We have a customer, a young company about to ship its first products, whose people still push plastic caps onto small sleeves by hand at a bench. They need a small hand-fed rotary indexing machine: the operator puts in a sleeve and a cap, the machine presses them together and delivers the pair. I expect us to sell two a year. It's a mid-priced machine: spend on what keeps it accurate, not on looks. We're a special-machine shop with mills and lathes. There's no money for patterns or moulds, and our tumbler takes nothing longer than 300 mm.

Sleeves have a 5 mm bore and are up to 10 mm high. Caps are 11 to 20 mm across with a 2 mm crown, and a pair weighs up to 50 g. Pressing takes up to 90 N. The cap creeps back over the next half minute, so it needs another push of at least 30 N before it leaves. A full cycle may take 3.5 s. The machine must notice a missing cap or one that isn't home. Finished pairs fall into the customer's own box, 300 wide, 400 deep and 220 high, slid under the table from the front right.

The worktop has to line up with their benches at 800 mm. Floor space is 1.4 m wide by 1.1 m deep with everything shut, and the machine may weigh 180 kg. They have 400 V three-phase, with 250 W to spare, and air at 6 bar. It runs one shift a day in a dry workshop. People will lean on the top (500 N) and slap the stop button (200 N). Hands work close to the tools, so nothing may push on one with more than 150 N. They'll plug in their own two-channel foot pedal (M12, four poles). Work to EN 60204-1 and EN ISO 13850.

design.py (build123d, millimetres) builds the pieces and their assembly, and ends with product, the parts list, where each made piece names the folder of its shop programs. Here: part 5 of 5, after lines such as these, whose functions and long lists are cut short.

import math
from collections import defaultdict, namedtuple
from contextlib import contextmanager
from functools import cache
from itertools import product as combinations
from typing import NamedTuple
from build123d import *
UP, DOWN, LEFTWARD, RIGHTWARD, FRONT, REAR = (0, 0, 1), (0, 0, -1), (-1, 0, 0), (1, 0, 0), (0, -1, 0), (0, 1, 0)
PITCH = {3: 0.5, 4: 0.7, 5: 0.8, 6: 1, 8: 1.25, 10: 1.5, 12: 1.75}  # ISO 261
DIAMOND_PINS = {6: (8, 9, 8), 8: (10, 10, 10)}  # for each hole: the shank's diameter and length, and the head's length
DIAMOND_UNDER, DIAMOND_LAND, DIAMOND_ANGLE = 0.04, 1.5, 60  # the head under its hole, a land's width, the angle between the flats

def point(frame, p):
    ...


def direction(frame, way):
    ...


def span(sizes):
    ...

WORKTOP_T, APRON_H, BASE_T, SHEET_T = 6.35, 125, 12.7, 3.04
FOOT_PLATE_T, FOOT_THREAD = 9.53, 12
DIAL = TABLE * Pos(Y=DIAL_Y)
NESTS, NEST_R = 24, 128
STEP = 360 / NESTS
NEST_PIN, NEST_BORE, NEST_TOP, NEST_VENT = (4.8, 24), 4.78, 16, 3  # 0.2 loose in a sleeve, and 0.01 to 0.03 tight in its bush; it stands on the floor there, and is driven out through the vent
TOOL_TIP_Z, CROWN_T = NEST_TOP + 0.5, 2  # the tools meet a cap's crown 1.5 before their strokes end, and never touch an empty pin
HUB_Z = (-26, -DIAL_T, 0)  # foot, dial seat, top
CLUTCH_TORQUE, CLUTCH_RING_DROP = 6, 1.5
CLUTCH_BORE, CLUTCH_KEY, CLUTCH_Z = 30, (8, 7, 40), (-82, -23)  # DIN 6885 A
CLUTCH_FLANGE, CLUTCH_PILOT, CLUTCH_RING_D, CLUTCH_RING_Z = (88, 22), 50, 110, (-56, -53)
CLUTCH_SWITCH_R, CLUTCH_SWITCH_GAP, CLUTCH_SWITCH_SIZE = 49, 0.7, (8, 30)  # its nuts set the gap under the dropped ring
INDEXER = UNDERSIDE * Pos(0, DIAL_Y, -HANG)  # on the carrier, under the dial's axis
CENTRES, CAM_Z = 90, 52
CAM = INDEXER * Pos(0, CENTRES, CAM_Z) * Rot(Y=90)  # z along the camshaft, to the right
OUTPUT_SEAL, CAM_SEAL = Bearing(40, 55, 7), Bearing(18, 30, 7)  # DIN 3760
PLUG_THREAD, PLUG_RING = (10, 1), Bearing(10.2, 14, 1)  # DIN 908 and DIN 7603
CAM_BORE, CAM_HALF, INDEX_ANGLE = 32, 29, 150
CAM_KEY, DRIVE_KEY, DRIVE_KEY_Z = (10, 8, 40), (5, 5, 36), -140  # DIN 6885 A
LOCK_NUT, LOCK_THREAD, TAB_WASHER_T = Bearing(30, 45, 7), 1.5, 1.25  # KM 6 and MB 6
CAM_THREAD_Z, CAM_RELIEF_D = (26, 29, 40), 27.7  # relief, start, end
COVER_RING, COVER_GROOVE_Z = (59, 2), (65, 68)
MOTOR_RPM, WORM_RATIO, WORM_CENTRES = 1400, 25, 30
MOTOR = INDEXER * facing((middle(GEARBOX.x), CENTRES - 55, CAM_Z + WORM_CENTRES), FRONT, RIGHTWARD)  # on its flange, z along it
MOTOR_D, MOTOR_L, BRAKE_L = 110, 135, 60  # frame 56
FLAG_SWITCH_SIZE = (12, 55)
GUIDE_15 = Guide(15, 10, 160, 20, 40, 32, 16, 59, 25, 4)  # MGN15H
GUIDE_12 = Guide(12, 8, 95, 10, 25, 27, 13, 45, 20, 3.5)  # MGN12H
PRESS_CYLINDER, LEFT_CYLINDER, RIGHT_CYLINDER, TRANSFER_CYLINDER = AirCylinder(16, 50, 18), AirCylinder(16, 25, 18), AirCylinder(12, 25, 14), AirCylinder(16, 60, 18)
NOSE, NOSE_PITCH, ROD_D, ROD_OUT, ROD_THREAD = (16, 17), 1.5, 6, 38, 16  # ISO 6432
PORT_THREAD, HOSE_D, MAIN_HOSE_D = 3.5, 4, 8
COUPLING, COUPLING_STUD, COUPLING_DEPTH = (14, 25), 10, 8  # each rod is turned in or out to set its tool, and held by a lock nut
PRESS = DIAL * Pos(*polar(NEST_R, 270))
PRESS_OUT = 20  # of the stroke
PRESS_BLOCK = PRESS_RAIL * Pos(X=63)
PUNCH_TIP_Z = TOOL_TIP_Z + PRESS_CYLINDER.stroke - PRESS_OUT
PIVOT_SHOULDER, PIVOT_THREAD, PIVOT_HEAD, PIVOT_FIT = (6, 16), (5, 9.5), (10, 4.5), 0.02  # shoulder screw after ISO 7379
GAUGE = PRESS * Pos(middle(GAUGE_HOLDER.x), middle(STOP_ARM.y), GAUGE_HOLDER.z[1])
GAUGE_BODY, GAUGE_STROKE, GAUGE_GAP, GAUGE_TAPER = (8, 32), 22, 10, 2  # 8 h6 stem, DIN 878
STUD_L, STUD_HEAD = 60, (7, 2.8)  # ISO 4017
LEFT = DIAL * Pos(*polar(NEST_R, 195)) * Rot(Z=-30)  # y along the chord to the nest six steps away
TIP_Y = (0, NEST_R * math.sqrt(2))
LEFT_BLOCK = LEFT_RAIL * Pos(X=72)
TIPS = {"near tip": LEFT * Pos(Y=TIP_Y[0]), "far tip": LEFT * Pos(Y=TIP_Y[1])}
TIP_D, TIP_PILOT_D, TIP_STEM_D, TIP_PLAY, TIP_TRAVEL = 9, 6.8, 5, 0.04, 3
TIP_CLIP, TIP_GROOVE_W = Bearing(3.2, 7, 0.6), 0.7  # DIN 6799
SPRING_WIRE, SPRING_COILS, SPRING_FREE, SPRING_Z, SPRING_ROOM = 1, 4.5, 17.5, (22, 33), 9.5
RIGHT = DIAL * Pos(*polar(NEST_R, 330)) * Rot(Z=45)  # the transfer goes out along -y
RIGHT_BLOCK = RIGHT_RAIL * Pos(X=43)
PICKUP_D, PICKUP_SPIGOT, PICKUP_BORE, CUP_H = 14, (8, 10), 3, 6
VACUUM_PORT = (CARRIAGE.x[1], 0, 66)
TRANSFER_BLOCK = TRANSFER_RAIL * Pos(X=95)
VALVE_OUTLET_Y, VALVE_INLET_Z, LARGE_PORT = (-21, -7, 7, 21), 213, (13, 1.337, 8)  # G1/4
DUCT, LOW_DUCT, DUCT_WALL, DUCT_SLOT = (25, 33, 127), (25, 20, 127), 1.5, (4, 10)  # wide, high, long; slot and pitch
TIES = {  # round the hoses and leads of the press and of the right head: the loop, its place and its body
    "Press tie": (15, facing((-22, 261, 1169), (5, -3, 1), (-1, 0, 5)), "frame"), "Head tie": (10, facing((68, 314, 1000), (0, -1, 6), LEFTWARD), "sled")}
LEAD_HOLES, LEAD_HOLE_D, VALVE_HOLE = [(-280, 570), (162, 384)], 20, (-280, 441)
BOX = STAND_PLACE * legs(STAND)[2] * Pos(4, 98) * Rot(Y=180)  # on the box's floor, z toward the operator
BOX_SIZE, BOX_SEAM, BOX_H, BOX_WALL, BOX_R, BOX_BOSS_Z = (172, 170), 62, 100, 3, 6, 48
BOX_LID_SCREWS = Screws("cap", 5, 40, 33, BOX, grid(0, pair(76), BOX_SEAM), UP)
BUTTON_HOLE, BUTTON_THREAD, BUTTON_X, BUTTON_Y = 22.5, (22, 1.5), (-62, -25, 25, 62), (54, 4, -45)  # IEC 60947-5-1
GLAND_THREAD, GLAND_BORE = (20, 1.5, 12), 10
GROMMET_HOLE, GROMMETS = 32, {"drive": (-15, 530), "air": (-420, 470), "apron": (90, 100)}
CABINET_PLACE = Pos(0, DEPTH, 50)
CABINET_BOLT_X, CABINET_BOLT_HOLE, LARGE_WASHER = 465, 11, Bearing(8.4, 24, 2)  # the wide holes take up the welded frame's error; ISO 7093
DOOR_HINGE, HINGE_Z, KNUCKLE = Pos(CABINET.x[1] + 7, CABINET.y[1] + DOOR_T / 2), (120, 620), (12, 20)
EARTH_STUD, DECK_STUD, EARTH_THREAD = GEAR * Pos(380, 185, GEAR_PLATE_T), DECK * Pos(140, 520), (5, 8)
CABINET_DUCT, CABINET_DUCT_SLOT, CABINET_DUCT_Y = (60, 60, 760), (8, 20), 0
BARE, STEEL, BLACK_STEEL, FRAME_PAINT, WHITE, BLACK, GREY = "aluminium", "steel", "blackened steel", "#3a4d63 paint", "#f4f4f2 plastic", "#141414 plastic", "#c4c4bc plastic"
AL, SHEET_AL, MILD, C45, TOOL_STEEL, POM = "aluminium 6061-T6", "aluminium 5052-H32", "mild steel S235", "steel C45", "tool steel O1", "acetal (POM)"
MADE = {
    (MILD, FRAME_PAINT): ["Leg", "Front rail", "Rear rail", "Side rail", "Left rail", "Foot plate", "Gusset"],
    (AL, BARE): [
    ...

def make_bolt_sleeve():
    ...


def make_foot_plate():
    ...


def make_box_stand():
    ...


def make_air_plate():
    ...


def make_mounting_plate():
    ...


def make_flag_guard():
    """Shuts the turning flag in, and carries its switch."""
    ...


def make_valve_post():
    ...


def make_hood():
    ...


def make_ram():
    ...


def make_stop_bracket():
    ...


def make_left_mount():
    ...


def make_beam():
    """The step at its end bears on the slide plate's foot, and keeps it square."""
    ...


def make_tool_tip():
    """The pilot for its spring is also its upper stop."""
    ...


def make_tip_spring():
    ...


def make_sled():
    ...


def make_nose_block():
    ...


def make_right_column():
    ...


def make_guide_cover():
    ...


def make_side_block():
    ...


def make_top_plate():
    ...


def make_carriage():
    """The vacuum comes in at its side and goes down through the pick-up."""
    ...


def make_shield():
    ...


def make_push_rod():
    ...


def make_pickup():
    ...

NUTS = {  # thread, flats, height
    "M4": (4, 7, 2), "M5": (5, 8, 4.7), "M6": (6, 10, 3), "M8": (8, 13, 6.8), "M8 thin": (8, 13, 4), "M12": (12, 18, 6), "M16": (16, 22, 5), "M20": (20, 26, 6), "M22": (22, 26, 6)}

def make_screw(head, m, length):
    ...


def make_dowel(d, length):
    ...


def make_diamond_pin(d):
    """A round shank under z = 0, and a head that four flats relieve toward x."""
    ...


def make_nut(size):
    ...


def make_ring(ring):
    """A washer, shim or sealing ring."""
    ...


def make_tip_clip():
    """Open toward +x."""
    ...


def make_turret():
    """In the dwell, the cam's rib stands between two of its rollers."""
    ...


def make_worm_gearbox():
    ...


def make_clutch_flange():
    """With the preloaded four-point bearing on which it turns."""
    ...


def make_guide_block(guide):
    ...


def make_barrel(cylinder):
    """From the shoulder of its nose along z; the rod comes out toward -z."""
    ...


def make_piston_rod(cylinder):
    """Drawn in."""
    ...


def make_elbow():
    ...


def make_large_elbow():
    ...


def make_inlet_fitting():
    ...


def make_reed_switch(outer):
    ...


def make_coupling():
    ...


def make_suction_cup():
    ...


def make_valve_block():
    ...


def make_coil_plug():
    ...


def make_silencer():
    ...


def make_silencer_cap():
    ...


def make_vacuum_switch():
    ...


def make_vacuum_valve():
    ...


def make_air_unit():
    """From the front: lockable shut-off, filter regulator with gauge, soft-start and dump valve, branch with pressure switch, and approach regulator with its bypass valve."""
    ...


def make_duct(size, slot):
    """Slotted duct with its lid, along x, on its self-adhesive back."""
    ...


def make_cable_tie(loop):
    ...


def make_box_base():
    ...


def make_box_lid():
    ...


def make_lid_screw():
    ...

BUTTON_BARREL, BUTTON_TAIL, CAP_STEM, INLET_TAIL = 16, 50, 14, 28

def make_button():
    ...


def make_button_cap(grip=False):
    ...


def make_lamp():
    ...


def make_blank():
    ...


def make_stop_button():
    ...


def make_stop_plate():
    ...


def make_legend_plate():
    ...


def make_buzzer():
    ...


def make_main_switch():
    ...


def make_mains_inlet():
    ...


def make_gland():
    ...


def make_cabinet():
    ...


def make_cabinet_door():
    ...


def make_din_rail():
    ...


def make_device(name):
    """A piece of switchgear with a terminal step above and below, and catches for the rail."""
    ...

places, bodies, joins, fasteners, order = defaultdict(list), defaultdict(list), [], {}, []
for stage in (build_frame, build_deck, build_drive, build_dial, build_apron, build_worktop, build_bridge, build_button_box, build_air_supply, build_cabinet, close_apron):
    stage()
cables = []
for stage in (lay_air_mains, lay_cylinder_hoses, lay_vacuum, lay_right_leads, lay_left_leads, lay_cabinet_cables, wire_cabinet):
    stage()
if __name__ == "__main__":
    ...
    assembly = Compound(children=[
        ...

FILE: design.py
        places["Left mount"][0] * make_left_mount(),  # Left mount-1
        places["Left cylinder"][0] * make_barrel(LEFT_CYLINDER),  # Left cylinder-1
        places["Left piston rod"][0] * make_piston_rod(LEFT_CYLINDER),  # Left piston rod-1
        *[at * make_coupling() for at in places["Coupling"]],  # Coupling
        places["Beam"][0] * make_beam(),  # Beam-1
        *[at * make_tool_tip() for at in places["Tool tip"]],  # Tool tip
        *[at * make_tip_spring() for at in places["Tip spring"]],  # Tip spring
        *[at * make_tip_clip() for at in places["Tip clip"]],  # Tip clip
        *[at * make_nut("M16") for at in places["Cylinder nut"]],  # Cylinder nut
        places["Nose block"][0] * make_nose_block(),  # Nose block-1
        places["Transfer cylinder"][0] * make_barrel(TRANSFER_CYLINDER),  # Transfer cylinder-1
        places["Transfer piston rod"][0] * make_piston_rod(TRANSFER_CYLINDER),  # Transfer piston rod-1
        places["Sled"][0] * make_sled(),  # Sled-1
        places["Right column"][0] * make_right_column(),  # Right column-1
        *[at * make_guide_cover() for at in places["Guide cover"]],  # Guide cover
        places["Side block"][0] * make_side_block(),  # Side block-1
        places["Carriage"][0] * make_carriage(),  # Carriage-1
        places["Pickup"][0] * make_pickup(),  # Pickup-1
        places["Suction cup"][0] * make_suction_cup(),  # Suction cup-1
        *[at * make_elbow() for at in places["Elbow"]],  # Elbow
        places["Push rod"][0] * make_push_rod(),  # Push rod-1
        places["Top plate"][0] * make_top_plate(),  # Top plate-1
        places["Right cylinder"][0] * make_barrel(RIGHT_CYLINDER),  # Right cylinder-1
        places["Right piston rod"][0] * make_piston_rod(RIGHT_CYLINDER),  # Right piston rod-1
        *[at * make_reed_switch(RIGHT_CYLINDER.outer) for at in places["Reed switch 12"]],  # Reed switch 12
        places["Shield"][0] * make_shield(),  # Shield-1
        places["Valve post"][0] * make_valve_post(),  # Valve post-1
        *[at * make_valve_block() for at in places["Valve block"]],  # Valve block
        *[at * make_silencer() for at in places["Silencer"]],  # Silencer
        *[at * make_silencer_cap() for at in places["Silencer cap"]],  # Silencer cap
        *[at * make_coil_plug() for at in places["Coil plug"]],  # Coil plug
        *[at * make_large_elbow() for at in places["Large elbow"]],  # Large elbow
        *[at * make_duct(DUCT, DUCT_SLOT) for at in places["Duct"]],  # Duct
        places["Low duct"][0] * make_duct(LOW_DUCT, DUCT_SLOT),  # Low duct-1
        places["Hood"][0] * make_hood(),  # Hood-1
        places["Press tie"][0] * make_cable_tie(TIES["Press tie"][0]),  # Press tie-1
        places["Head tie"][0] * make_cable_tie(TIES["Head tie"][0]),  # Head tie-1
        places["Box stand"][0] * make_box_stand(),  # Box stand-1
        places["Box base"][0] * make_box_base(),  # Box base-1
        *[at * make_gland() for at in places["Gland"]],  # Gland
        *[at * make_nut("M20") for at in places["Gland nut"]],  # Gland nut
        places["Buzzer"][0] * make_buzzer(),  # Buzzer-1
        *[at * make_nut("M22") for at in places["Ring nut"]],  # Ring nut
        places["Box lid"][0] * make_box_lid(),  # Box lid-1
        *[at * make_lid_screw() for at in places["Lid screw"]],  # Lid screw
        places["Stop plate"][0] * make_stop_plate(),  # Stop plate-1
        places["Stop button"][0] * make_stop_button(),  # Stop button-1
        *[at * make_legend_plate() for at in places["Legend plate"]],  # Legend plate
        *[at * make_button() for at in places["Button"]],  # Button
        places["White cap"][0] * make_button_cap(),  # White cap-1
        *[at * make_lamp() for at in places["Lamp"]],  # Lamp
        *[at * make_blank() for at in places["Blank"]],  # Blank
        places["Amber cap"][0] * make_button_cap(),  # Amber cap-1
        places["Green cap"][0] * make_button_cap(),  # Green cap-1
        places["Red cap"][0] * make_button_cap(),  # Red cap-1
        places["Green selector cap"][0] * make_button_cap(grip=True),  # Green selector cap-1
        places["Blue selector cap"][0] * make_button_cap(grip=True),  # Blue selector cap-1
        places["Air plate"][0] * make_air_plate(),  # Air plate-1
        *[at * make_bolt_sleeve() for at in places["Bolt sleeve"]],  # Bolt sleeve
        *[at * make_nut("M8") for at in places["Nut M8"]],  # Nut M8
        places["Air unit"][0] * make_air_unit(),  # Air unit-1
        places["Inlet fitting"][0] * make_inlet_fitting(),  # Inlet fitting-1
        places["Cabinet"][0] * make_cabinet(),  # Cabinet-1
        places["Main switch"][0] * make_main_switch(),  # Main switch-1
        places["Mains inlet"][0] * make_mains_inlet(),  # Mains inlet-1
        *[at * make_ring(LARGE_WASHER) for at in places["Large washer"]],  # Large washer
        places["Mounting plate"][0] * make_mounting_plate(),  # Mounting plate-1
        *[at * make_din_rail() for at in places["DIN rail"]],  # DIN rail
        *[at * make_nut("M5") for at in places["Nut M5"]],  # Nut M5
        places["Cabinet duct"][0] * make_duct(CABINET_DUCT, CABINET_DUCT_SLOT),  # Cabinet duct-1
        places["Terminal strip"][0] * make_device("Terminal strip"),  # Terminal strip-1
        places["PLC"][0] * make_device("PLC"),  # PLC-1
        places["Safety relay"][0] * make_device("Safety relay"),  # Safety relay-1
        places["Motor breaker"][0] * make_device("Motor breaker"),  # Motor breaker-1
        places["Contactor A"][0] * make_device("Contactor A"),  # Contactor A-1
        places["Contactor B"][0] * make_device("Contactor B"),  # Contactor B-1
        places["Motor starter"][0] * make_device("Motor starter"),  # Motor starter-1
        places["Circuit breaker"][0] * make_device("Circuit breaker"),  # Circuit breaker-1
        places["Power supply"][0] * make_device("Power supply"),  # Power supply-1
        places["Cabinet door"][0] * make_cabinet_door(),  # Cabinet door-1
        *[at * make_screw("button", 3, 8) for at in places["Button screw M3x8"]],  # Button screw M3x8
        *[at * make_screw("button", 4, 10) for at in places["Button screw M4x10"]],  # Button screw M4x10
        *[at * make_screw("button", 4, 12) for at in places["Button screw M4x12"]],  # Button screw M4x12
        *[at * make_screw("button", 4, 16) for at in places["Button screw M4x16"]],  # Button screw M4x16
        *[at * make_screw("button", 4, 8) for at in places["Button screw M4x8"]],  # Button screw M4x8
        *[at * make_screw("button", 5, 10) for at in places["Button screw M5x10"]],  # Button screw M5x10
        *[at * make_screw("button", 5, 12) for at in places["Button screw M5x12"]],  # Button screw M5x12
        *[at * make_screw("button", 6, 12) for at in places["Button screw M6x12"]],  # Button screw M6x12
        *[at * make_screw("cap", 3, 10) for at in places["Cap screw M3x10"]],  # Cap screw M3x10
        *[at * make_screw("cap", 3, 12) for at in places["Cap screw M3x12"]],  # Cap screw M3x12
        *[at * make_screw("cap", 3, 16) for at in places["Cap screw M3x16"]],  # Cap screw M3x16
        *[at * make_screw("cap", 3, 25) for at in places["Cap screw M3x25"]],  # Cap screw M3x25
        *[at * make_screw("cap", 3, 30) for at in places["Cap screw M3x30"]],  # Cap screw M3x30
        *[at * make_screw("cap", 3, 40) for at in places["Cap screw M3x40"]],  # Cap screw M3x40
        places["Cap screw M3x6"][0] * make_screw("cap", 3, 6),  # Cap screw M3x6-1
        *[at * make_screw("cap", 3, 8) for at in places["Cap screw M3x8"]],  # Cap screw M3x8
        *[at * make_screw("cap", 4, 10) for at in places["Cap screw M4x10"]],  # Cap screw M4x10
        *[at * make_screw("cap", 4, 12) for at in places["Cap screw M4x12"]],  # Cap screw M4x12
        *[at * make_screw("cap", 4, 16) for at in places["Cap screw M4x16"]],  # Cap screw M4x16
        *[at * make_screw("cap", 4, 20) for at in places["Cap screw M4x20"]],  # Cap screw M4x20
        *[at * make_screw("cap", 4, 25) for at in places["Cap screw M4x25"]],  # Cap screw M4x25
        *[at * make_screw("cap", 4, 35) for at in places["Cap screw M4x35"]],  # Cap screw M4x35
        *[at * make_screw("cap", 5, 12) for at in places["Cap screw M5x12"]],  # Cap screw M5x12
        *[at * make_screw("cap", 5, 16) for at in places["Cap screw M5x16"]],  # Cap screw M5x16
        *[at * make_screw("cap", 5, 20) for at in places["Cap screw M5x20"]],  # Cap screw M5x20
        *[at * make_screw("cap", 5, 25) for at in places["Cap screw M5x25"]],  # Cap screw M5x25
        *[at * make_screw("cap", 5, 50) for at in places["Cap screw M5x50"]],  # Cap screw M5x50
        *[at * make_screw("cap", 6, 16) for at in places["Cap screw M6x16"]],  # Cap screw M6x16
        *[at * make_screw("cap", 6, 20) for at in places["Cap screw M6x20"]],  # Cap screw M6x20
        *[at * make_screw("cap", 6, 25) for at in places["Cap screw M6x25"]],  # Cap screw M6x25
        *[at * make_screw("cap", 8, 25) for at in places["Cap screw M8x25"]],  # Cap screw M8x25
        *[at * make_screw("cap", 8, 50) for at in places["Cap screw M8x50"]],  # Cap screw M8x50
        *[at * make_diamond_pin(6) for at in places["Diamond pin 6"]],  # Diamond pin 6
        *[at * make_diamond_pin(8) for at in places["Diamond pin 8"]],  # Diamond pin 8
        *[at * make_dowel(4, 24) for at in places["Dowel 4x24"]],  # Dowel 4x24
        *[at * make_dowel(6, 20) for at in places["Dowel 6x20"]],  # Dowel 6x20
        *[at * make_dowel(8, 28) for at in places["Dowel 8x28"]],  # Dowel 8x28
        *[at * make_screw("flat", 4, 12) for at in places["Flat screw M4x12"]],  # Flat screw M4x12
        *[at * make_screw("flat", 5, 16) for at in places["Flat screw M5x16"]],  # Flat screw M5x16
        *[at * make_screw("flat", 6, 20) for at in places["Flat screw M6x20"]],  # Flat screw M6x20
        *[at * make_screw("flat", 6, 25) for at in places["Flat screw M6x25"]],  # Flat screw M6x25
        *[at * make_screw("flat", 8, 25) for at in places["Flat screw M8x25"]],  # Flat screw M8x25
        places["Flat screw M8x40"][0] * make_screw("flat", 8, 40),  # Flat screw M8x40-1
        places["Set screw M4x16"][0] * make_screw("set", 4, 16),  # Set screw M4x16-1
        places["Set screw M4x4"][0] * make_screw("set", 4, 4),  # Set screw M4x4-1
        *[at * make_screw("set", 4, 5) for at in places["Set screw M4x5"]],  # Set screw M4x5
        *[at * make_screw("set", 5, 6) for at in places["Set screw M5x6"]],  # Set screw M5x6
        places["Set screw M5x8"][0] * make_screw("set", 5, 8),  # Set screw M5x8-1
    ])

    pieces = {name: {"folder": name.lower().replace(" ", "_"), "material": material, "finish": finish} for (material, finish), names in MADE.items() for name in names}

    def thread(is_male, d, pitch, start, end):
        return {"male": is_male, "d": d, "pitch": pitch, "from": [0, 0, start], "to": [0, 0, end]}

    def tapped_holes(part):
        return [{"male": False, "d": cut.d, "pitch": drilling.pitch, "from": list(mouth), "to": list(mouth - normal * cut.depth)} for drilling, mouth, normal in part.holes for cut in drilling.cuts if cut.how == "tap"]

    def bought(name, what, finish, material, grams, *threads):
        pieces[name] = {"bought": what, "finish": finish, "material": material, "grams": grams, **({"threads": list(threads)} if threads else {})}

    pieces["Push rod"]["threads"] = [thread(True, ROD_D, PITCH[ROD_D], -COUPLING_STUD, -2)]
    pieces["Camshaft"]["threads"] = [thread(True, LOCK_NUT.bore, LOCK_THREAD, side * CAM_THREAD_Z[1], side * CAM_THREAD_Z[2]) for side in (1, -1)]
    for name, part in (("Carriage", make_carriage()), ("Stop bracket", make_stop_bracket()), ("Ram", make_ram()), ("Foot plate", make_foot_plate()), ("Flag guard", make_flag_guard())):
        pieces[name]["threads"] = tapped_holes(part)
    for name, screws in fasteners.items():
        standard = {"cap": "ISO4762 M", "button": "ISO7380 M", "flat": "ISO10642 M", "set": "ISO4026 M", "dowel": "ISO2338 "}[screws.head]
        pieces[name] = {"bought": f"{standard}{screws.m}x{screws.length}", "finish": BLACK_STEEL if screws.head in ("cap", "set") else "zinc steel"}
    for name, what in {
        "Stop stud": f"ISO4017 M4x{STUD_L}", "Thin nut M4": "ISO4035 M4", "Nut M5": "ISO4032 M5", "Thin nut M6": "ISO4035 M6", "Nut M8": "ISO4032 M8",
        "Thin nut M8": "ISO4035 M8x1", "Cover washer": "ISO7089 M6", "Tip clip": f"DIN6799 {TIP_CLIP.bore}", "Thin nut M12": "ISO4035 M12", "Switch nut": "ISO4035 M12x1", "Cover O-ring": "ORING {}x{}".format(*COVER_RING),
    }.items():
        pieces[name] = {"bought": what}
    pieces["Cover O-ring"]["material"] = "rubber NBR"
    pieces["Stop stud"]["finish"] = BLACK_STEEL
    bought("Levelling foot", "levelling foot M12, pad 40", BLACK_STEEL, "steel", 140, thread(True, FOOT_THREAD, PITCH[FOOT_THREAD], 17, 70))
    bought("Nest pin", "hardened and ground cylindrical pin {} m6 x {}".format(*NEST_PIN), STEEL, "bearing steel 100Cr6", 4)
    for d, (shank_d, shank, head) in DIAMOND_PINS.items():
        what = f"hardened diamond locating pin with small head: shank {shank_d} r6 x {shank}, head {d - DIAMOND_UNDER:g} x {head}"
        bought(f"Diamond pin {d}", what, STEEL, "bearing steel 100Cr6", round(make_diamond_pin(d).volume * 0.00785, 1))
    bought("Shoulder screw", "hexagon socket shoulder screw {} f9 x {}, thread M{} x {}, class 12.9".format(*PIVOT_SHOULDER, *PIVOT_THREAD), BLACK_STEEL, "steel", 7,
           thread(True, PIVOT_THREAD[0], PITCH[PIVOT_THREAD[0]], -PIVOT_SHOULDER[1], -PIVOT_SHOULDER[1] - PIVOT_THREAD[1]))
    bought("Large washer", "large washer ISO 7093 for M8", "zinc steel", "steel", 6)
    bought("Anvil shim", "laminated peel shim 9 x 30 x 2, layers of 0.025", "brass", "brass", 5)
    bought("Sealing ring", "sealing ring DIN 7603 A 10 x 14 x 1", "copper", "copper", 0.6)
    for name, grams in (("Cover shim", 12), ("Lid shim", 45)):
        bought(name, "laminated peel shim 1 mm, layers of 0.025, trimmed to its flange", STEEL, "steel", grams)
    for name, hole, t in (("Grommet", GROMMET_HOLE, BASE_T), ("Valve grommet", GROMMET_HOLE, WORKTOP_T), ("Lead grommet", LEAD_HOLE_D, WORKTOP_T)):
        bought(name, f"cable grommet for a {hole} mm hole in {t} mm plate", "black rubber", "rubber EPDM", hole // 8)
    for name, key in (("Hub key", CLUTCH_KEY), ("Cam key", CAM_KEY), ("Drive key", DRIVE_KEY)):
        bought(name, "parallel key DIN 6885 A {}x{}x{}".format(*key), STEEL, C45, round(math.prod(key) * 0.0074))
    for name, what, grams in (("Lower bearing", "32005 X, 25x47x15", 110), ("Upper bearing", "32008 X, 40x68x19", 270), ("Cam bearing", "32004 X, 20x42x15", 100)):
        bought(f"{name} cone", f"tapered roller bearing {what}", STEEL, "bearing steel 100Cr6", round(0.65 * grams))
        bought(f"{name} cup", f"tapered roller bearing {what}", STEEL, "bearing steel 100Cr6", round(0.35 * grams))
    for name, seal in (("Output seal", OUTPUT_SEAL), ("Cam seal", CAM_SEAL)):
        bought(name, "radial shaft seal DIN 3760 {}x{}x{} NBR".format(*seal), "black rubber", "rubber NBR", 10)
    bought("Lock nut", "lock nut KM 6, M30x1.5", STEEL, "steel", 40, thread(False, LOCK_NUT.bore, LOCK_THREAD, 0, LOCK_NUT.width))
    bought("Tab washer", "tab washer MB 6", STEEL, "steel", 8)

    bought("Oil plug", "screw plug DIN 908 M10x1", "zinc steel", "steel", 7, thread(True, *PLUG_THREAD, 0, -8))
    CAM_SET = f"globoidal cam gearbox set: ground cam and roller turret, {NESTS} stops, {INDEX_ANGLE} degrees index, {CENTRES} centres"
    bought("Globoidal cam", CAM_SET, STEEL, "case-hardening steel 16MnCr5", 1000)
    bought("Turret", CAM_SET, STEEL, "case-hardening steel 16MnCr5", 1030, *tapped_holes(make_turret()))
    GEARMOTOR = f"worm gearbox size 030, {WORM_RATIO}:1, with three-phase brake motor 400 V 90 W {MOTOR_RPM} rpm"
    bought("Worm gearbox", GEARMOTOR, "#8d949c paint", "aluminium A380", 950, *tapped_holes(make_worm_gearbox()))
    bought("Worm wheel", GEARMOTOR, "bronze", "phosphor bronze", 350)
    bought("Motor", GEARMOTOR, "#30363c paint", "aluminium A380", 2600)
    bought("Motor brake", GEARMOTOR, "black paint", "steel", 900)
    bought("Motor rotor", GEARMOTOR, STEEL, "steel", 1100)
    bought("Flag switch", "inductive proximity switch M12x1, 24 V PNP, 4 mm", "nickel", "brass", 30, thread(True, FLAG_SWITCH_SIZE[0], 1, 0, FLAG_SWITCH_SIZE[1]))
    CLUTCH = f"backlash-free ball-detent overload clutch for index tables, one position, bore {CLUTCH_BORE}, 3 to 10 N m, set to {CLUTCH_TORQUE}, ring travel {CLUTCH_RING_DROP}"
    bought("Clutch hub", CLUTCH, BLACK_STEEL, "steel", 1050)
    bought("Clutch flange", CLUTCH, BLACK_STEEL, "steel", 780, *tapped_holes(make_clutch_flange()))
    bought("Clutch switch", "inductive proximity switch M8x1, 24 V PNP normally closed, 1.5 mm", "nickel", "brass", 12, thread(True, CLUTCH_SWITCH_SIZE[0], 1, 0, CLUTCH_SWITCH_SIZE[1]))
    for size, rail_g, block_g in ((GUIDE_15, 170, 90), (GUIDE_12, 62, 54)):
        what = f"miniature linear ball guide MGN{size.size}H, rail {size.length}"
        bought(f"Guide rail {size.size}", what, STEEL, "stainless steel 420", rail_g)
        bought(f"Guide block {size.size}", what, STEEL, "stainless steel 420", block_g, *tapped_holes(make_guide_block(size)))
    CYLINDERS = {"Press": PRESS_CYLINDER, "Left": LEFT_CYLINDER, "Right": RIGHT_CYLINDER, "Transfer": TRANSFER_CYLINDER}
    for name, size in CYLINDERS.items():
        what = f"double-acting pneumatic cylinder {size.bore} x {size.stroke}, magnetic piston, 10 bar"
        mounting = [] if size is PRESS_CYLINDER else [thread(True, NOSE[0], NOSE_PITCH, 0, -NOSE[1])]  # the press's hangs by its eye
        bought(f"{name} cylinder", what, "stainless steel", "stainless steel 304", 60 + size.stroke // 4, *mounting, *tapped_holes(make_barrel(size)))
        bought(f"{name} piston rod", what, "chrome", "stainless steel 304", 25 + size.stroke // 4, thread(True, ROD_D, PITCH[ROD_D], ROD_THREAD - ROD_OUT, -ROD_OUT))
    bought("Cylinder nut", "cylinder mounting nut M16x1.5, 22 across flats", "zinc steel", "steel", 9, thread(False, NOSE[0], NOSE_PITCH, 0, NUTS["M16"][2]))
    for bore in (12, 16):
        bought(f"Reed switch {bore}", f"reed switch 24 V with clamp band for a {bore} mm cylinder", "#4a4c52 plastic", "PA6", 8)
    SMALL_THREAD, LARGE_THREAD = thread(True, 5, PITCH[5], 0, -PORT_THREAD), thread(True, *LARGE_PORT[:2], 0, 1 - LARGE_PORT[2])
    bought("Throttle", "one-way flow control elbow M5 for 4 mm hose", GREY, "PBT-GF30", 7, SMALL_THREAD)
    bought("Elbow", "push-in elbow M5 for 4 mm hose", GREY, "PBT-GF30", 4, SMALL_THREAD)
    bought("Large elbow", "push-in elbow G1/4 for 8 mm hose", GREY, "PBT-GF30", 20, LARGE_THREAD)
    bought("Inlet fitting", "push-in fitting G1/4 for 8 mm hose", "nickel", "brass", 18, LARGE_THREAD)
    bought("Coupling", "floating rod coupling M6", "zinc steel", "steel", 23, thread(True, ROD_D, PITCH[ROD_D], 0, -COUPLING_STUD), *tapped_holes(make_coupling()))
    PROBE = f"spring plunger displacement sensor, 8 mm stem, {GAUGE_STROKE} mm, 24 V"
    bought("Gauge", PROBE, BLACK_STEEL, "steel", 10)
    bought("Gauge plug", PROBE, "#e2572b plastic", "PA6", 8)
    bought("Gauge plunger", PROBE, "chrome", "steel", 3)
    bought("Suction cup", "suction cup 8 mm", "black rubber", "rubber NBR", 0.2)
    bought("Valve block", "twin 5/2 solenoid valve block 24 V 2 x 2 W with pilot check valves on the lifting sides", "#25262a paint", "aluminium A380", 380, *tapped_holes(make_valve_block()))
    bought("Coil plug", "valve plug EN 175301-803 form B with suppressor, 24 V", "#4a4e56 plastic", "PA6", 20)
    bought("Silencer", "pneumatic silencer G1/4", WHITE, "HDPE", 8, LARGE_THREAD)
    bought("Silencer cap", "pneumatic silencer G1/4", "#2a8fd0 plastic", "HDPE", 2)
    bought("Vacuum switch", "digital vacuum switch 24 V with display", "#dcdcd6 plastic", "PBT-GF30", 45, *tapped_holes(make_vacuum_switch()))
    bought("Ejector", "vacuum ejector with automatic blow-off pulse, nozzle 0.7, for 4 mm hose", BARE, AL, 50)
    bought("Vacuum valve", "3/2 solenoid valve 24 V 2 W", BLACK, "aluminium A380", 110, *tapped_holes(make_vacuum_valve()))
    bought("Air unit", "air service unit G1/4: shut-off, filter regulator, 24 V soft-start and dump valve, pressure switch, 2 bar regulator with monitored 24 V bypass valve", BLACK, "zinc", 1500, *tapped_holes(make_air_unit()))
    bought("Preset counter", "preset counter 24 V, five digits", BLACK, "ABS", 200)
    bought("Total counter", "totalising counter 24 V, six digits", BLACK, "ABS", 110)
    bought("Foot switch socket", "surface socket M12, 4 poles, 24 V", BLACK, "PA6", 20)
    bought("Optical sensor", "laser sensor with background suppression, teach-in, 10 to 200 mm, 1 mm spot, 24 V PNP", "#b8bcc0 paint", "zinc", 25)
    bought("Duct", "self-adhesive slotted wiring duct 25 x 33 with lid", "#a9abaa plastic", "PVC", 28)
    bought("Low duct", "self-adhesive slotted wiring duct 25 x 20 with lid", "#a9abaa plastic", "PVC", 22)
    bought("Cabinet duct", "self-adhesive slotted wiring duct 60 x 60 with lid", "#a9abaa plastic", "PVC", 340)
    for name in TIES:
        bought(name, "cable tie 2.5 x 100", WHITE, "PA6", 0.2)
    bought("Distributor", "sensor and actuator distributor, twelve M8 sockets, two 24 V circuits", BLACK, "PBT-GF30", 180)
    bought("Box base", "push button enclosure 172 x 170, base", GREY, "PC V0", 320, *tapped_holes(make_box_base()))
    bought("Box lid", "push button enclosure lid with twelve holes", GREY, "PC V0", 210)
    bought("Lid screw", "captive slotted lid screw M5 of the push button enclosure", GREY, "PA6", 2, thread(True, BOX_LID_SCREWS.m, PITCH[BOX_LID_SCREWS.m], -28, -BOX_LID_SCREWS.length))
    BARREL_THREAD = thread(True, *BUTTON_THREAD, 0, -BUTTON_BARREL)
    bought("Button", "22 mm push button or selector switch with contact block, 24 V 3 A", "chrome", "PA6", 28, BARREL_THREAD)
    for name, colour in {"White": "#e8e8e8", "Amber": "#f0a028", "Green": "#18b080", "Red": "#d81818", "Green selector": "#14705c", "Blue selector": "#1c2460"}.items():
        bought(f"{name} cap", f"{name.lower()} cap for a 22 mm operator", f"{colour} plastic", "PC", 3)
    bought("Lamp", "22 mm signal lamp 24 V 0.5 W", "#5c0c10 plastic", "PC", 22, BARREL_THREAD)
    bought("Blank", "22 mm blanking plug", BLACK, "PA6", 6, BARREL_THREAD)
    bought("Stop button", "22 mm emergency stop button, two break contacts, 24 V 3 A", "#c41e20 plastic", "PA6", 50, BARREL_THREAD)
    bought("Stop plate", "emergency stop backing plate", "#eaa62c plastic", "PC", 3)
    bought("Legend plate", "22 mm legend holder", "#55565a plastic", "PC", 2)
    bought("Buzzer", "22 mm buzzer 24 V 0.5 W", WHITE, "ABS", 35, BARREL_THREAD)
    bought("Main switch", "lockable main switch, three poles, 400 V 16 A", "#c41e20 plastic", "PA6-GF30 V0", 130, BARREL_THREAD)
    bought("Mains inlet", "mains inlet plug IEC 60309, five poles, 400 V 16 A", "#c41e20 plastic", "PA6 V0", 170)
    bought("Ring nut", "mounting nut M22x1.5", BLACK, "PA6", 2, thread(False, *BUTTON_THREAD, 0, NUTS["M22"][2]))
    bought("Gland", "cable gland M20x1.5", "#deded8 plastic", "PA6", 10, thread(True, *GLAND_THREAD[:2], 0, -GLAND_THREAD[2]))
    bought("Gland nut", "gland lock nut M20x1.5", "#deded8 plastic", "PA6", 2, thread(False, *GLAND_THREAD[:2], 0, NUTS["M20"][2]))
    bought("Earth stud", "earth stud M5 with ring lug and toothed lock washer", "brass", "brass", 8, thread(True, EARTH_THREAD[0], PITCH[EARTH_THREAD[0]], 0, -EARTH_THREAD[1]))
    ENCLOSURE = "sheet steel control cabinet 1000 x 740 x 300 with hinged door, earth studs and two quarter-turn locks"
    bought("Cabinet", ENCLOSURE, "#c3c4ba paint", "steel DC01", 17500, *tapped_holes(make_cabinet()))
    bought("Cabinet door", ENCLOSURE, "#c3c4ba paint", "steel DC01", 7800)
    bought("DIN rail", "top-hat rail EN 60715 35 x 7.5", "zinc steel", "steel DC01", 250)
    for name, what, finish, grams in (
        ("Terminal strip", "terminal strip, 50 spring terminals with earth terminals, 500 V 24 A, and two electronic fuse terminals 24 V 2 A", "#8c9094 plastic", 450), ("PLC", "PLC 24 V, 24 digital inputs, 2 analogue inputs, 16 transistor outputs 0.5 A", "#3c4650 plastic", 550),
        ("Safety relay", "configurable two-channel safety relay 24 V 6 A", "#e8c820 plastic", 300), ("Motor breaker", "motor protection switch 400 V 0.25 to 0.4 A", GREY, 280),
        ("Contactor A", "contactor 400 V 7 A, coil 24 V", GREY, 290), ("Contactor B", "contactor 400 V 7 A, coil 24 V", GREY, 290),
        ("Motor starter", "solid-state motor starter 400 V 2 A with brake rectifier", "#3c7050 plastic", 300), ("Circuit breaker", "circuit breaker, two poles, 400 V C2", WHITE, 240),
        ("Power supply", "power supply 400 V to 24 V 5 A", "#5878a0 plastic", 650),
    ):
        bought(name, what, finish, "PA6-GF30 V0", grams)

    AIR, SEAL_LOSS = 0.6, 0.1  # MPa, and the share that friction takes
    CAM_TURN_S = 60 * WORM_RATIO / MOTOR_RPM
    SPRING_RATE = 81500 * SPRING_WIRE**4 / (8 * (TIP_D - SPRING_WIRE) ** 3 * SPRING_COILS)
    TIP_FORCE = round(SPRING_RATE * (SPRING_FREE - span(SPRING_Z) + NEST_TOP + CROWN_T - TOOL_TIP_Z))
    HEADS_UP = {"left head": LEFT_CYLINDER.stroke, "right head": RIGHT_CYLINDER.stroke}
    SLIDES = {  # on, moves, guide, axis, range, cylinder, mm a second
        "press": ("frame", "ram", PRESS_BLOCK, UP, [PRESS_OUT - PRESS_CYLINDER.stroke, PRESS_OUT], "Press", 200),
        "left head": ("frame", "left head", LEFT_BLOCK, UP, [0, LEFT_CYLINDER.stroke], "Left", 200),
        "transfer": ("frame", "sled", TRANSFER_BLOCK, direction(RIGHT, FRONT), [0, TRANSFER_CYLINDER.stroke], "Transfer", 300),
        "right head": ("sled", "right head", RIGHT_BLOCK, UP, [0, RIGHT_CYLINDER.stroke], "Right", 200),
    }

    def hinge(name, place, **words):
        return {"name": name, "type": "hinge", "on": "frame", "moves": name, "at": list(place.position), "axis": [round(v, 6) for v in direction(place, UP)], **words}

    def force(name, rod=0):
        """Pushing, or, less the rod's area, pulling."""
        return round((1 - SEAL_LOSS) * AIR * math.pi * (CYLINDERS[name].bore ** 2 - rod**2) / 4)

    def cycle(stop):
        """Lift; index in one turn of the cam, while the part that was picked goes out and is let down into the chute; work."""
        return [
            {"move": {**HEADS_UP, "press": PRESS_OUT}, "seconds": 0.4},
            {"move": {"dial": -stop * STEP, "transfer": TRANSFER_CYLINDER.stroke}, "seconds": round(CAM_TURN_S, 2)},
            {"move": {"right head": 0}, "seconds": 0.25},
            {"move": {"right head": RIGHT_CYLINDER.stroke}, "seconds": 0.25},
            {"move": {"transfer": 0}, "seconds": 0.4},
            {"move": {"left head": 0, "right head": 0, "press": PRESS_OUT - PRESS_CYLINDER.stroke}, "seconds": 0.6},
        ]

    product = {
        "name": "Rotary indexing assembly machine",
        "yearly": 2,
        "pieces": pieces,
        "bodies": dict(bodies),
        "joins": joins,
        "joints": [
            hinge("dial", INDEXER * Pos(Z=CAM_Z), moves="spindle", after=HEADS_UP),
            hinge("clutch", DIAL * Pos(Z=HUB_Z[0] - CLUTCH_FLANGE[1] / 2), on="spindle", moves="dial", after=HEADS_UP, holds_by=["Clutch flange-1", "Clutch hub-1"]),
            hinge("camshaft", CAM),
            hinge("rotor", MOTOR * Pos(Z=MOTOR_L / 2)),
            *[{"name": name, "type": "slide", "on": on, "moves": moves, "at": list(place.position), "axis": list(axis), "range": travel,
               **({"after": {"right head": RIGHT_CYLINDER.stroke}} if name == "transfer" else {})} for name, (on, moves, place, axis, travel, _, _) in SLIDES.items()],
            hinge("door", CABINET_PLACE * DOOR_HINGE * Pos(Z=HINGE_Z[0]), range=[-110, 0], holds_by=["Cabinet door-1", "Cabinet-1"]),
            {"name": "plunger", "type": "slide", "on": "frame", "moves": "plunger", "at": list(GAUGE.position), "axis": list(UP), "range": [-GAUGE_STROKE, 0]},
            *[{"name": name, "type": "slide", "on": "left head", "moves": name, "at": list(point(at, (0, 0, SPRING_Z[1]))), "axis": list(UP), "range": [0, TIP_TRAVEL]} for name, at in TIPS.items()],
        ],
        "stops": [{"joint": name, "at": end, "between": [f"{cylinder} piston rod-1", f"{cylinder} cylinder-1"]} for name, (*_, travel, cylinder, _) in SLIDES.items() for end in travel]
        + [{"joint": "plunger", "at": end, "between": ["Gauge plunger-1", "Gauge-1"]} for end in (-GAUGE_STROKE, 0)]
        + [{"joint": name, "at": end, "between": [f"{piece}-{k}", "Beam-1"]} for k, name in enumerate(TIPS, 1) for end, piece in ((0, "Tip clip"), (TIP_TRAVEL, "Tool tip"))],
        "springs": [{"copy": f"Tip spring-{k}", "from": [name, list(point(at, (0, 0, SPRING_Z[0])))], "to": ["left head", list(point(at, (0, 0, SPRING_Z[1])))]} for k, (name, at) in enumerate(TIPS.items(), 1)],
        "couples": [
            {"follows": "camshaft", "drive": "dial", "ratio": NESTS, "between": ["Globoidal cam-1", "Turret-1"], "unit": True},  # the mean ratio: the rib, as drawn, moves the dial by index_law in 150 degrees and locks it through 210
            {"follows": "rotor", "drive": "camshaft", "ratio": WORM_RATIO, "between": ["Motor rotor-1", "Worm wheel-1"], "unit": True},
        ],
        "followers": [{"joint": "plunger", "between": ["Gauge plunger-1", "Stop stud-1"], "toward": 1}],
        "drives": [
            # The motor could give 40 N m at the cam's steepest place; the clutch passes no more than its setting. The speed is the mean of a step, and its peak twice that.
            {"joint": "dial", "by": ["Motor-1", "Motor rotor-1"], "rated": 0.75 * CLUTCH_TORQUE, "peak": CLUTCH_TORQUE, "speed": round(STEP * 360 / INDEX_ANGLE / CAM_TURN_S, 1), "brake": True},
            *[{"joint": name, "by": [f"{cylinder} cylinder-1", f"{cylinder} piston rod-1"], "rated": force(cylinder, ROD_D), "peak": force(cylinder), "speed": speed} for name, (*_, cylinder, speed) in SLIDES.items()],
        ],
        "tools": [
            {"on": "Dial-1", "at": list(point(PRESS, (0, 0, TOOL_TIP_Z))), "payload_kg": NESTS * 0.05},
            {"on": "Punch-1", "at": list(point(PRESS, (0, 0, PUNCH_TIP_Z))), "payload_kg": 0.05},
            {"on": "Tool tip-1", "at": list(point(LEFT, (0, 0, TOOL_TIP_Z))), "payload_kg": 0.05},
            {"on": "Suction cup-1", "at": list(point(RIGHT, (0, 0, TOOL_TIP_Z))), "payload_kg": 0.05},
        ],
        "carries": [{"on": ["Worktop-1"], "newtons": 500}],  # someone leans on it
        "cables": cables,  # hoses stand among them
        "order": order,
        "show": cycle(1) + cycle(2) + [{"move": {"press": 0}, "seconds": 0.5}],
        "spec": {
            "grams": 155000,
            "volts": 400,
            "watts": 250,
            "flows": [{"of": "air", "bar": 0.8, "in": list(point(RIGHT, (0, 0, TOOL_TIP_Z + CUP_H))), "out": list(point(RIGHT, VACUUM_PORT)), "bore": 2}],  # a vacuum of 0.8 bar
            "loads": [
                {"on": "Punch-1", "newtons": force("Press"), "way": list(UP), "at": list(point(PRESS, (0, 0, PUNCH_TIP_Z)))},
                *[{"on": f"Tool tip-{k}", "newtons": TIP_FORCE, "way": list(UP), "at": list(point(at, (0, 0, TOOL_TIP_Z)))} for k, at in enumerate(TIPS.values(), 1)],
                {"on": "Tool tip-2", "newtons": force("Left"), "way": list(UP), "at": list(point(LEFT, (0, TIP_Y[1], TOOL_TIP_Z)))},  # a jam: a cocked cap pushes the tip to its stop
                {"on": "Stop button-1", "newtons": 200, "way": list(direction(BOX, DOWN)), "at": list(point(BOX, (BUTTON_X[0], BUTTON_Y[0], BOX_H + 37)))},  # a slap
            ],
        },
    }
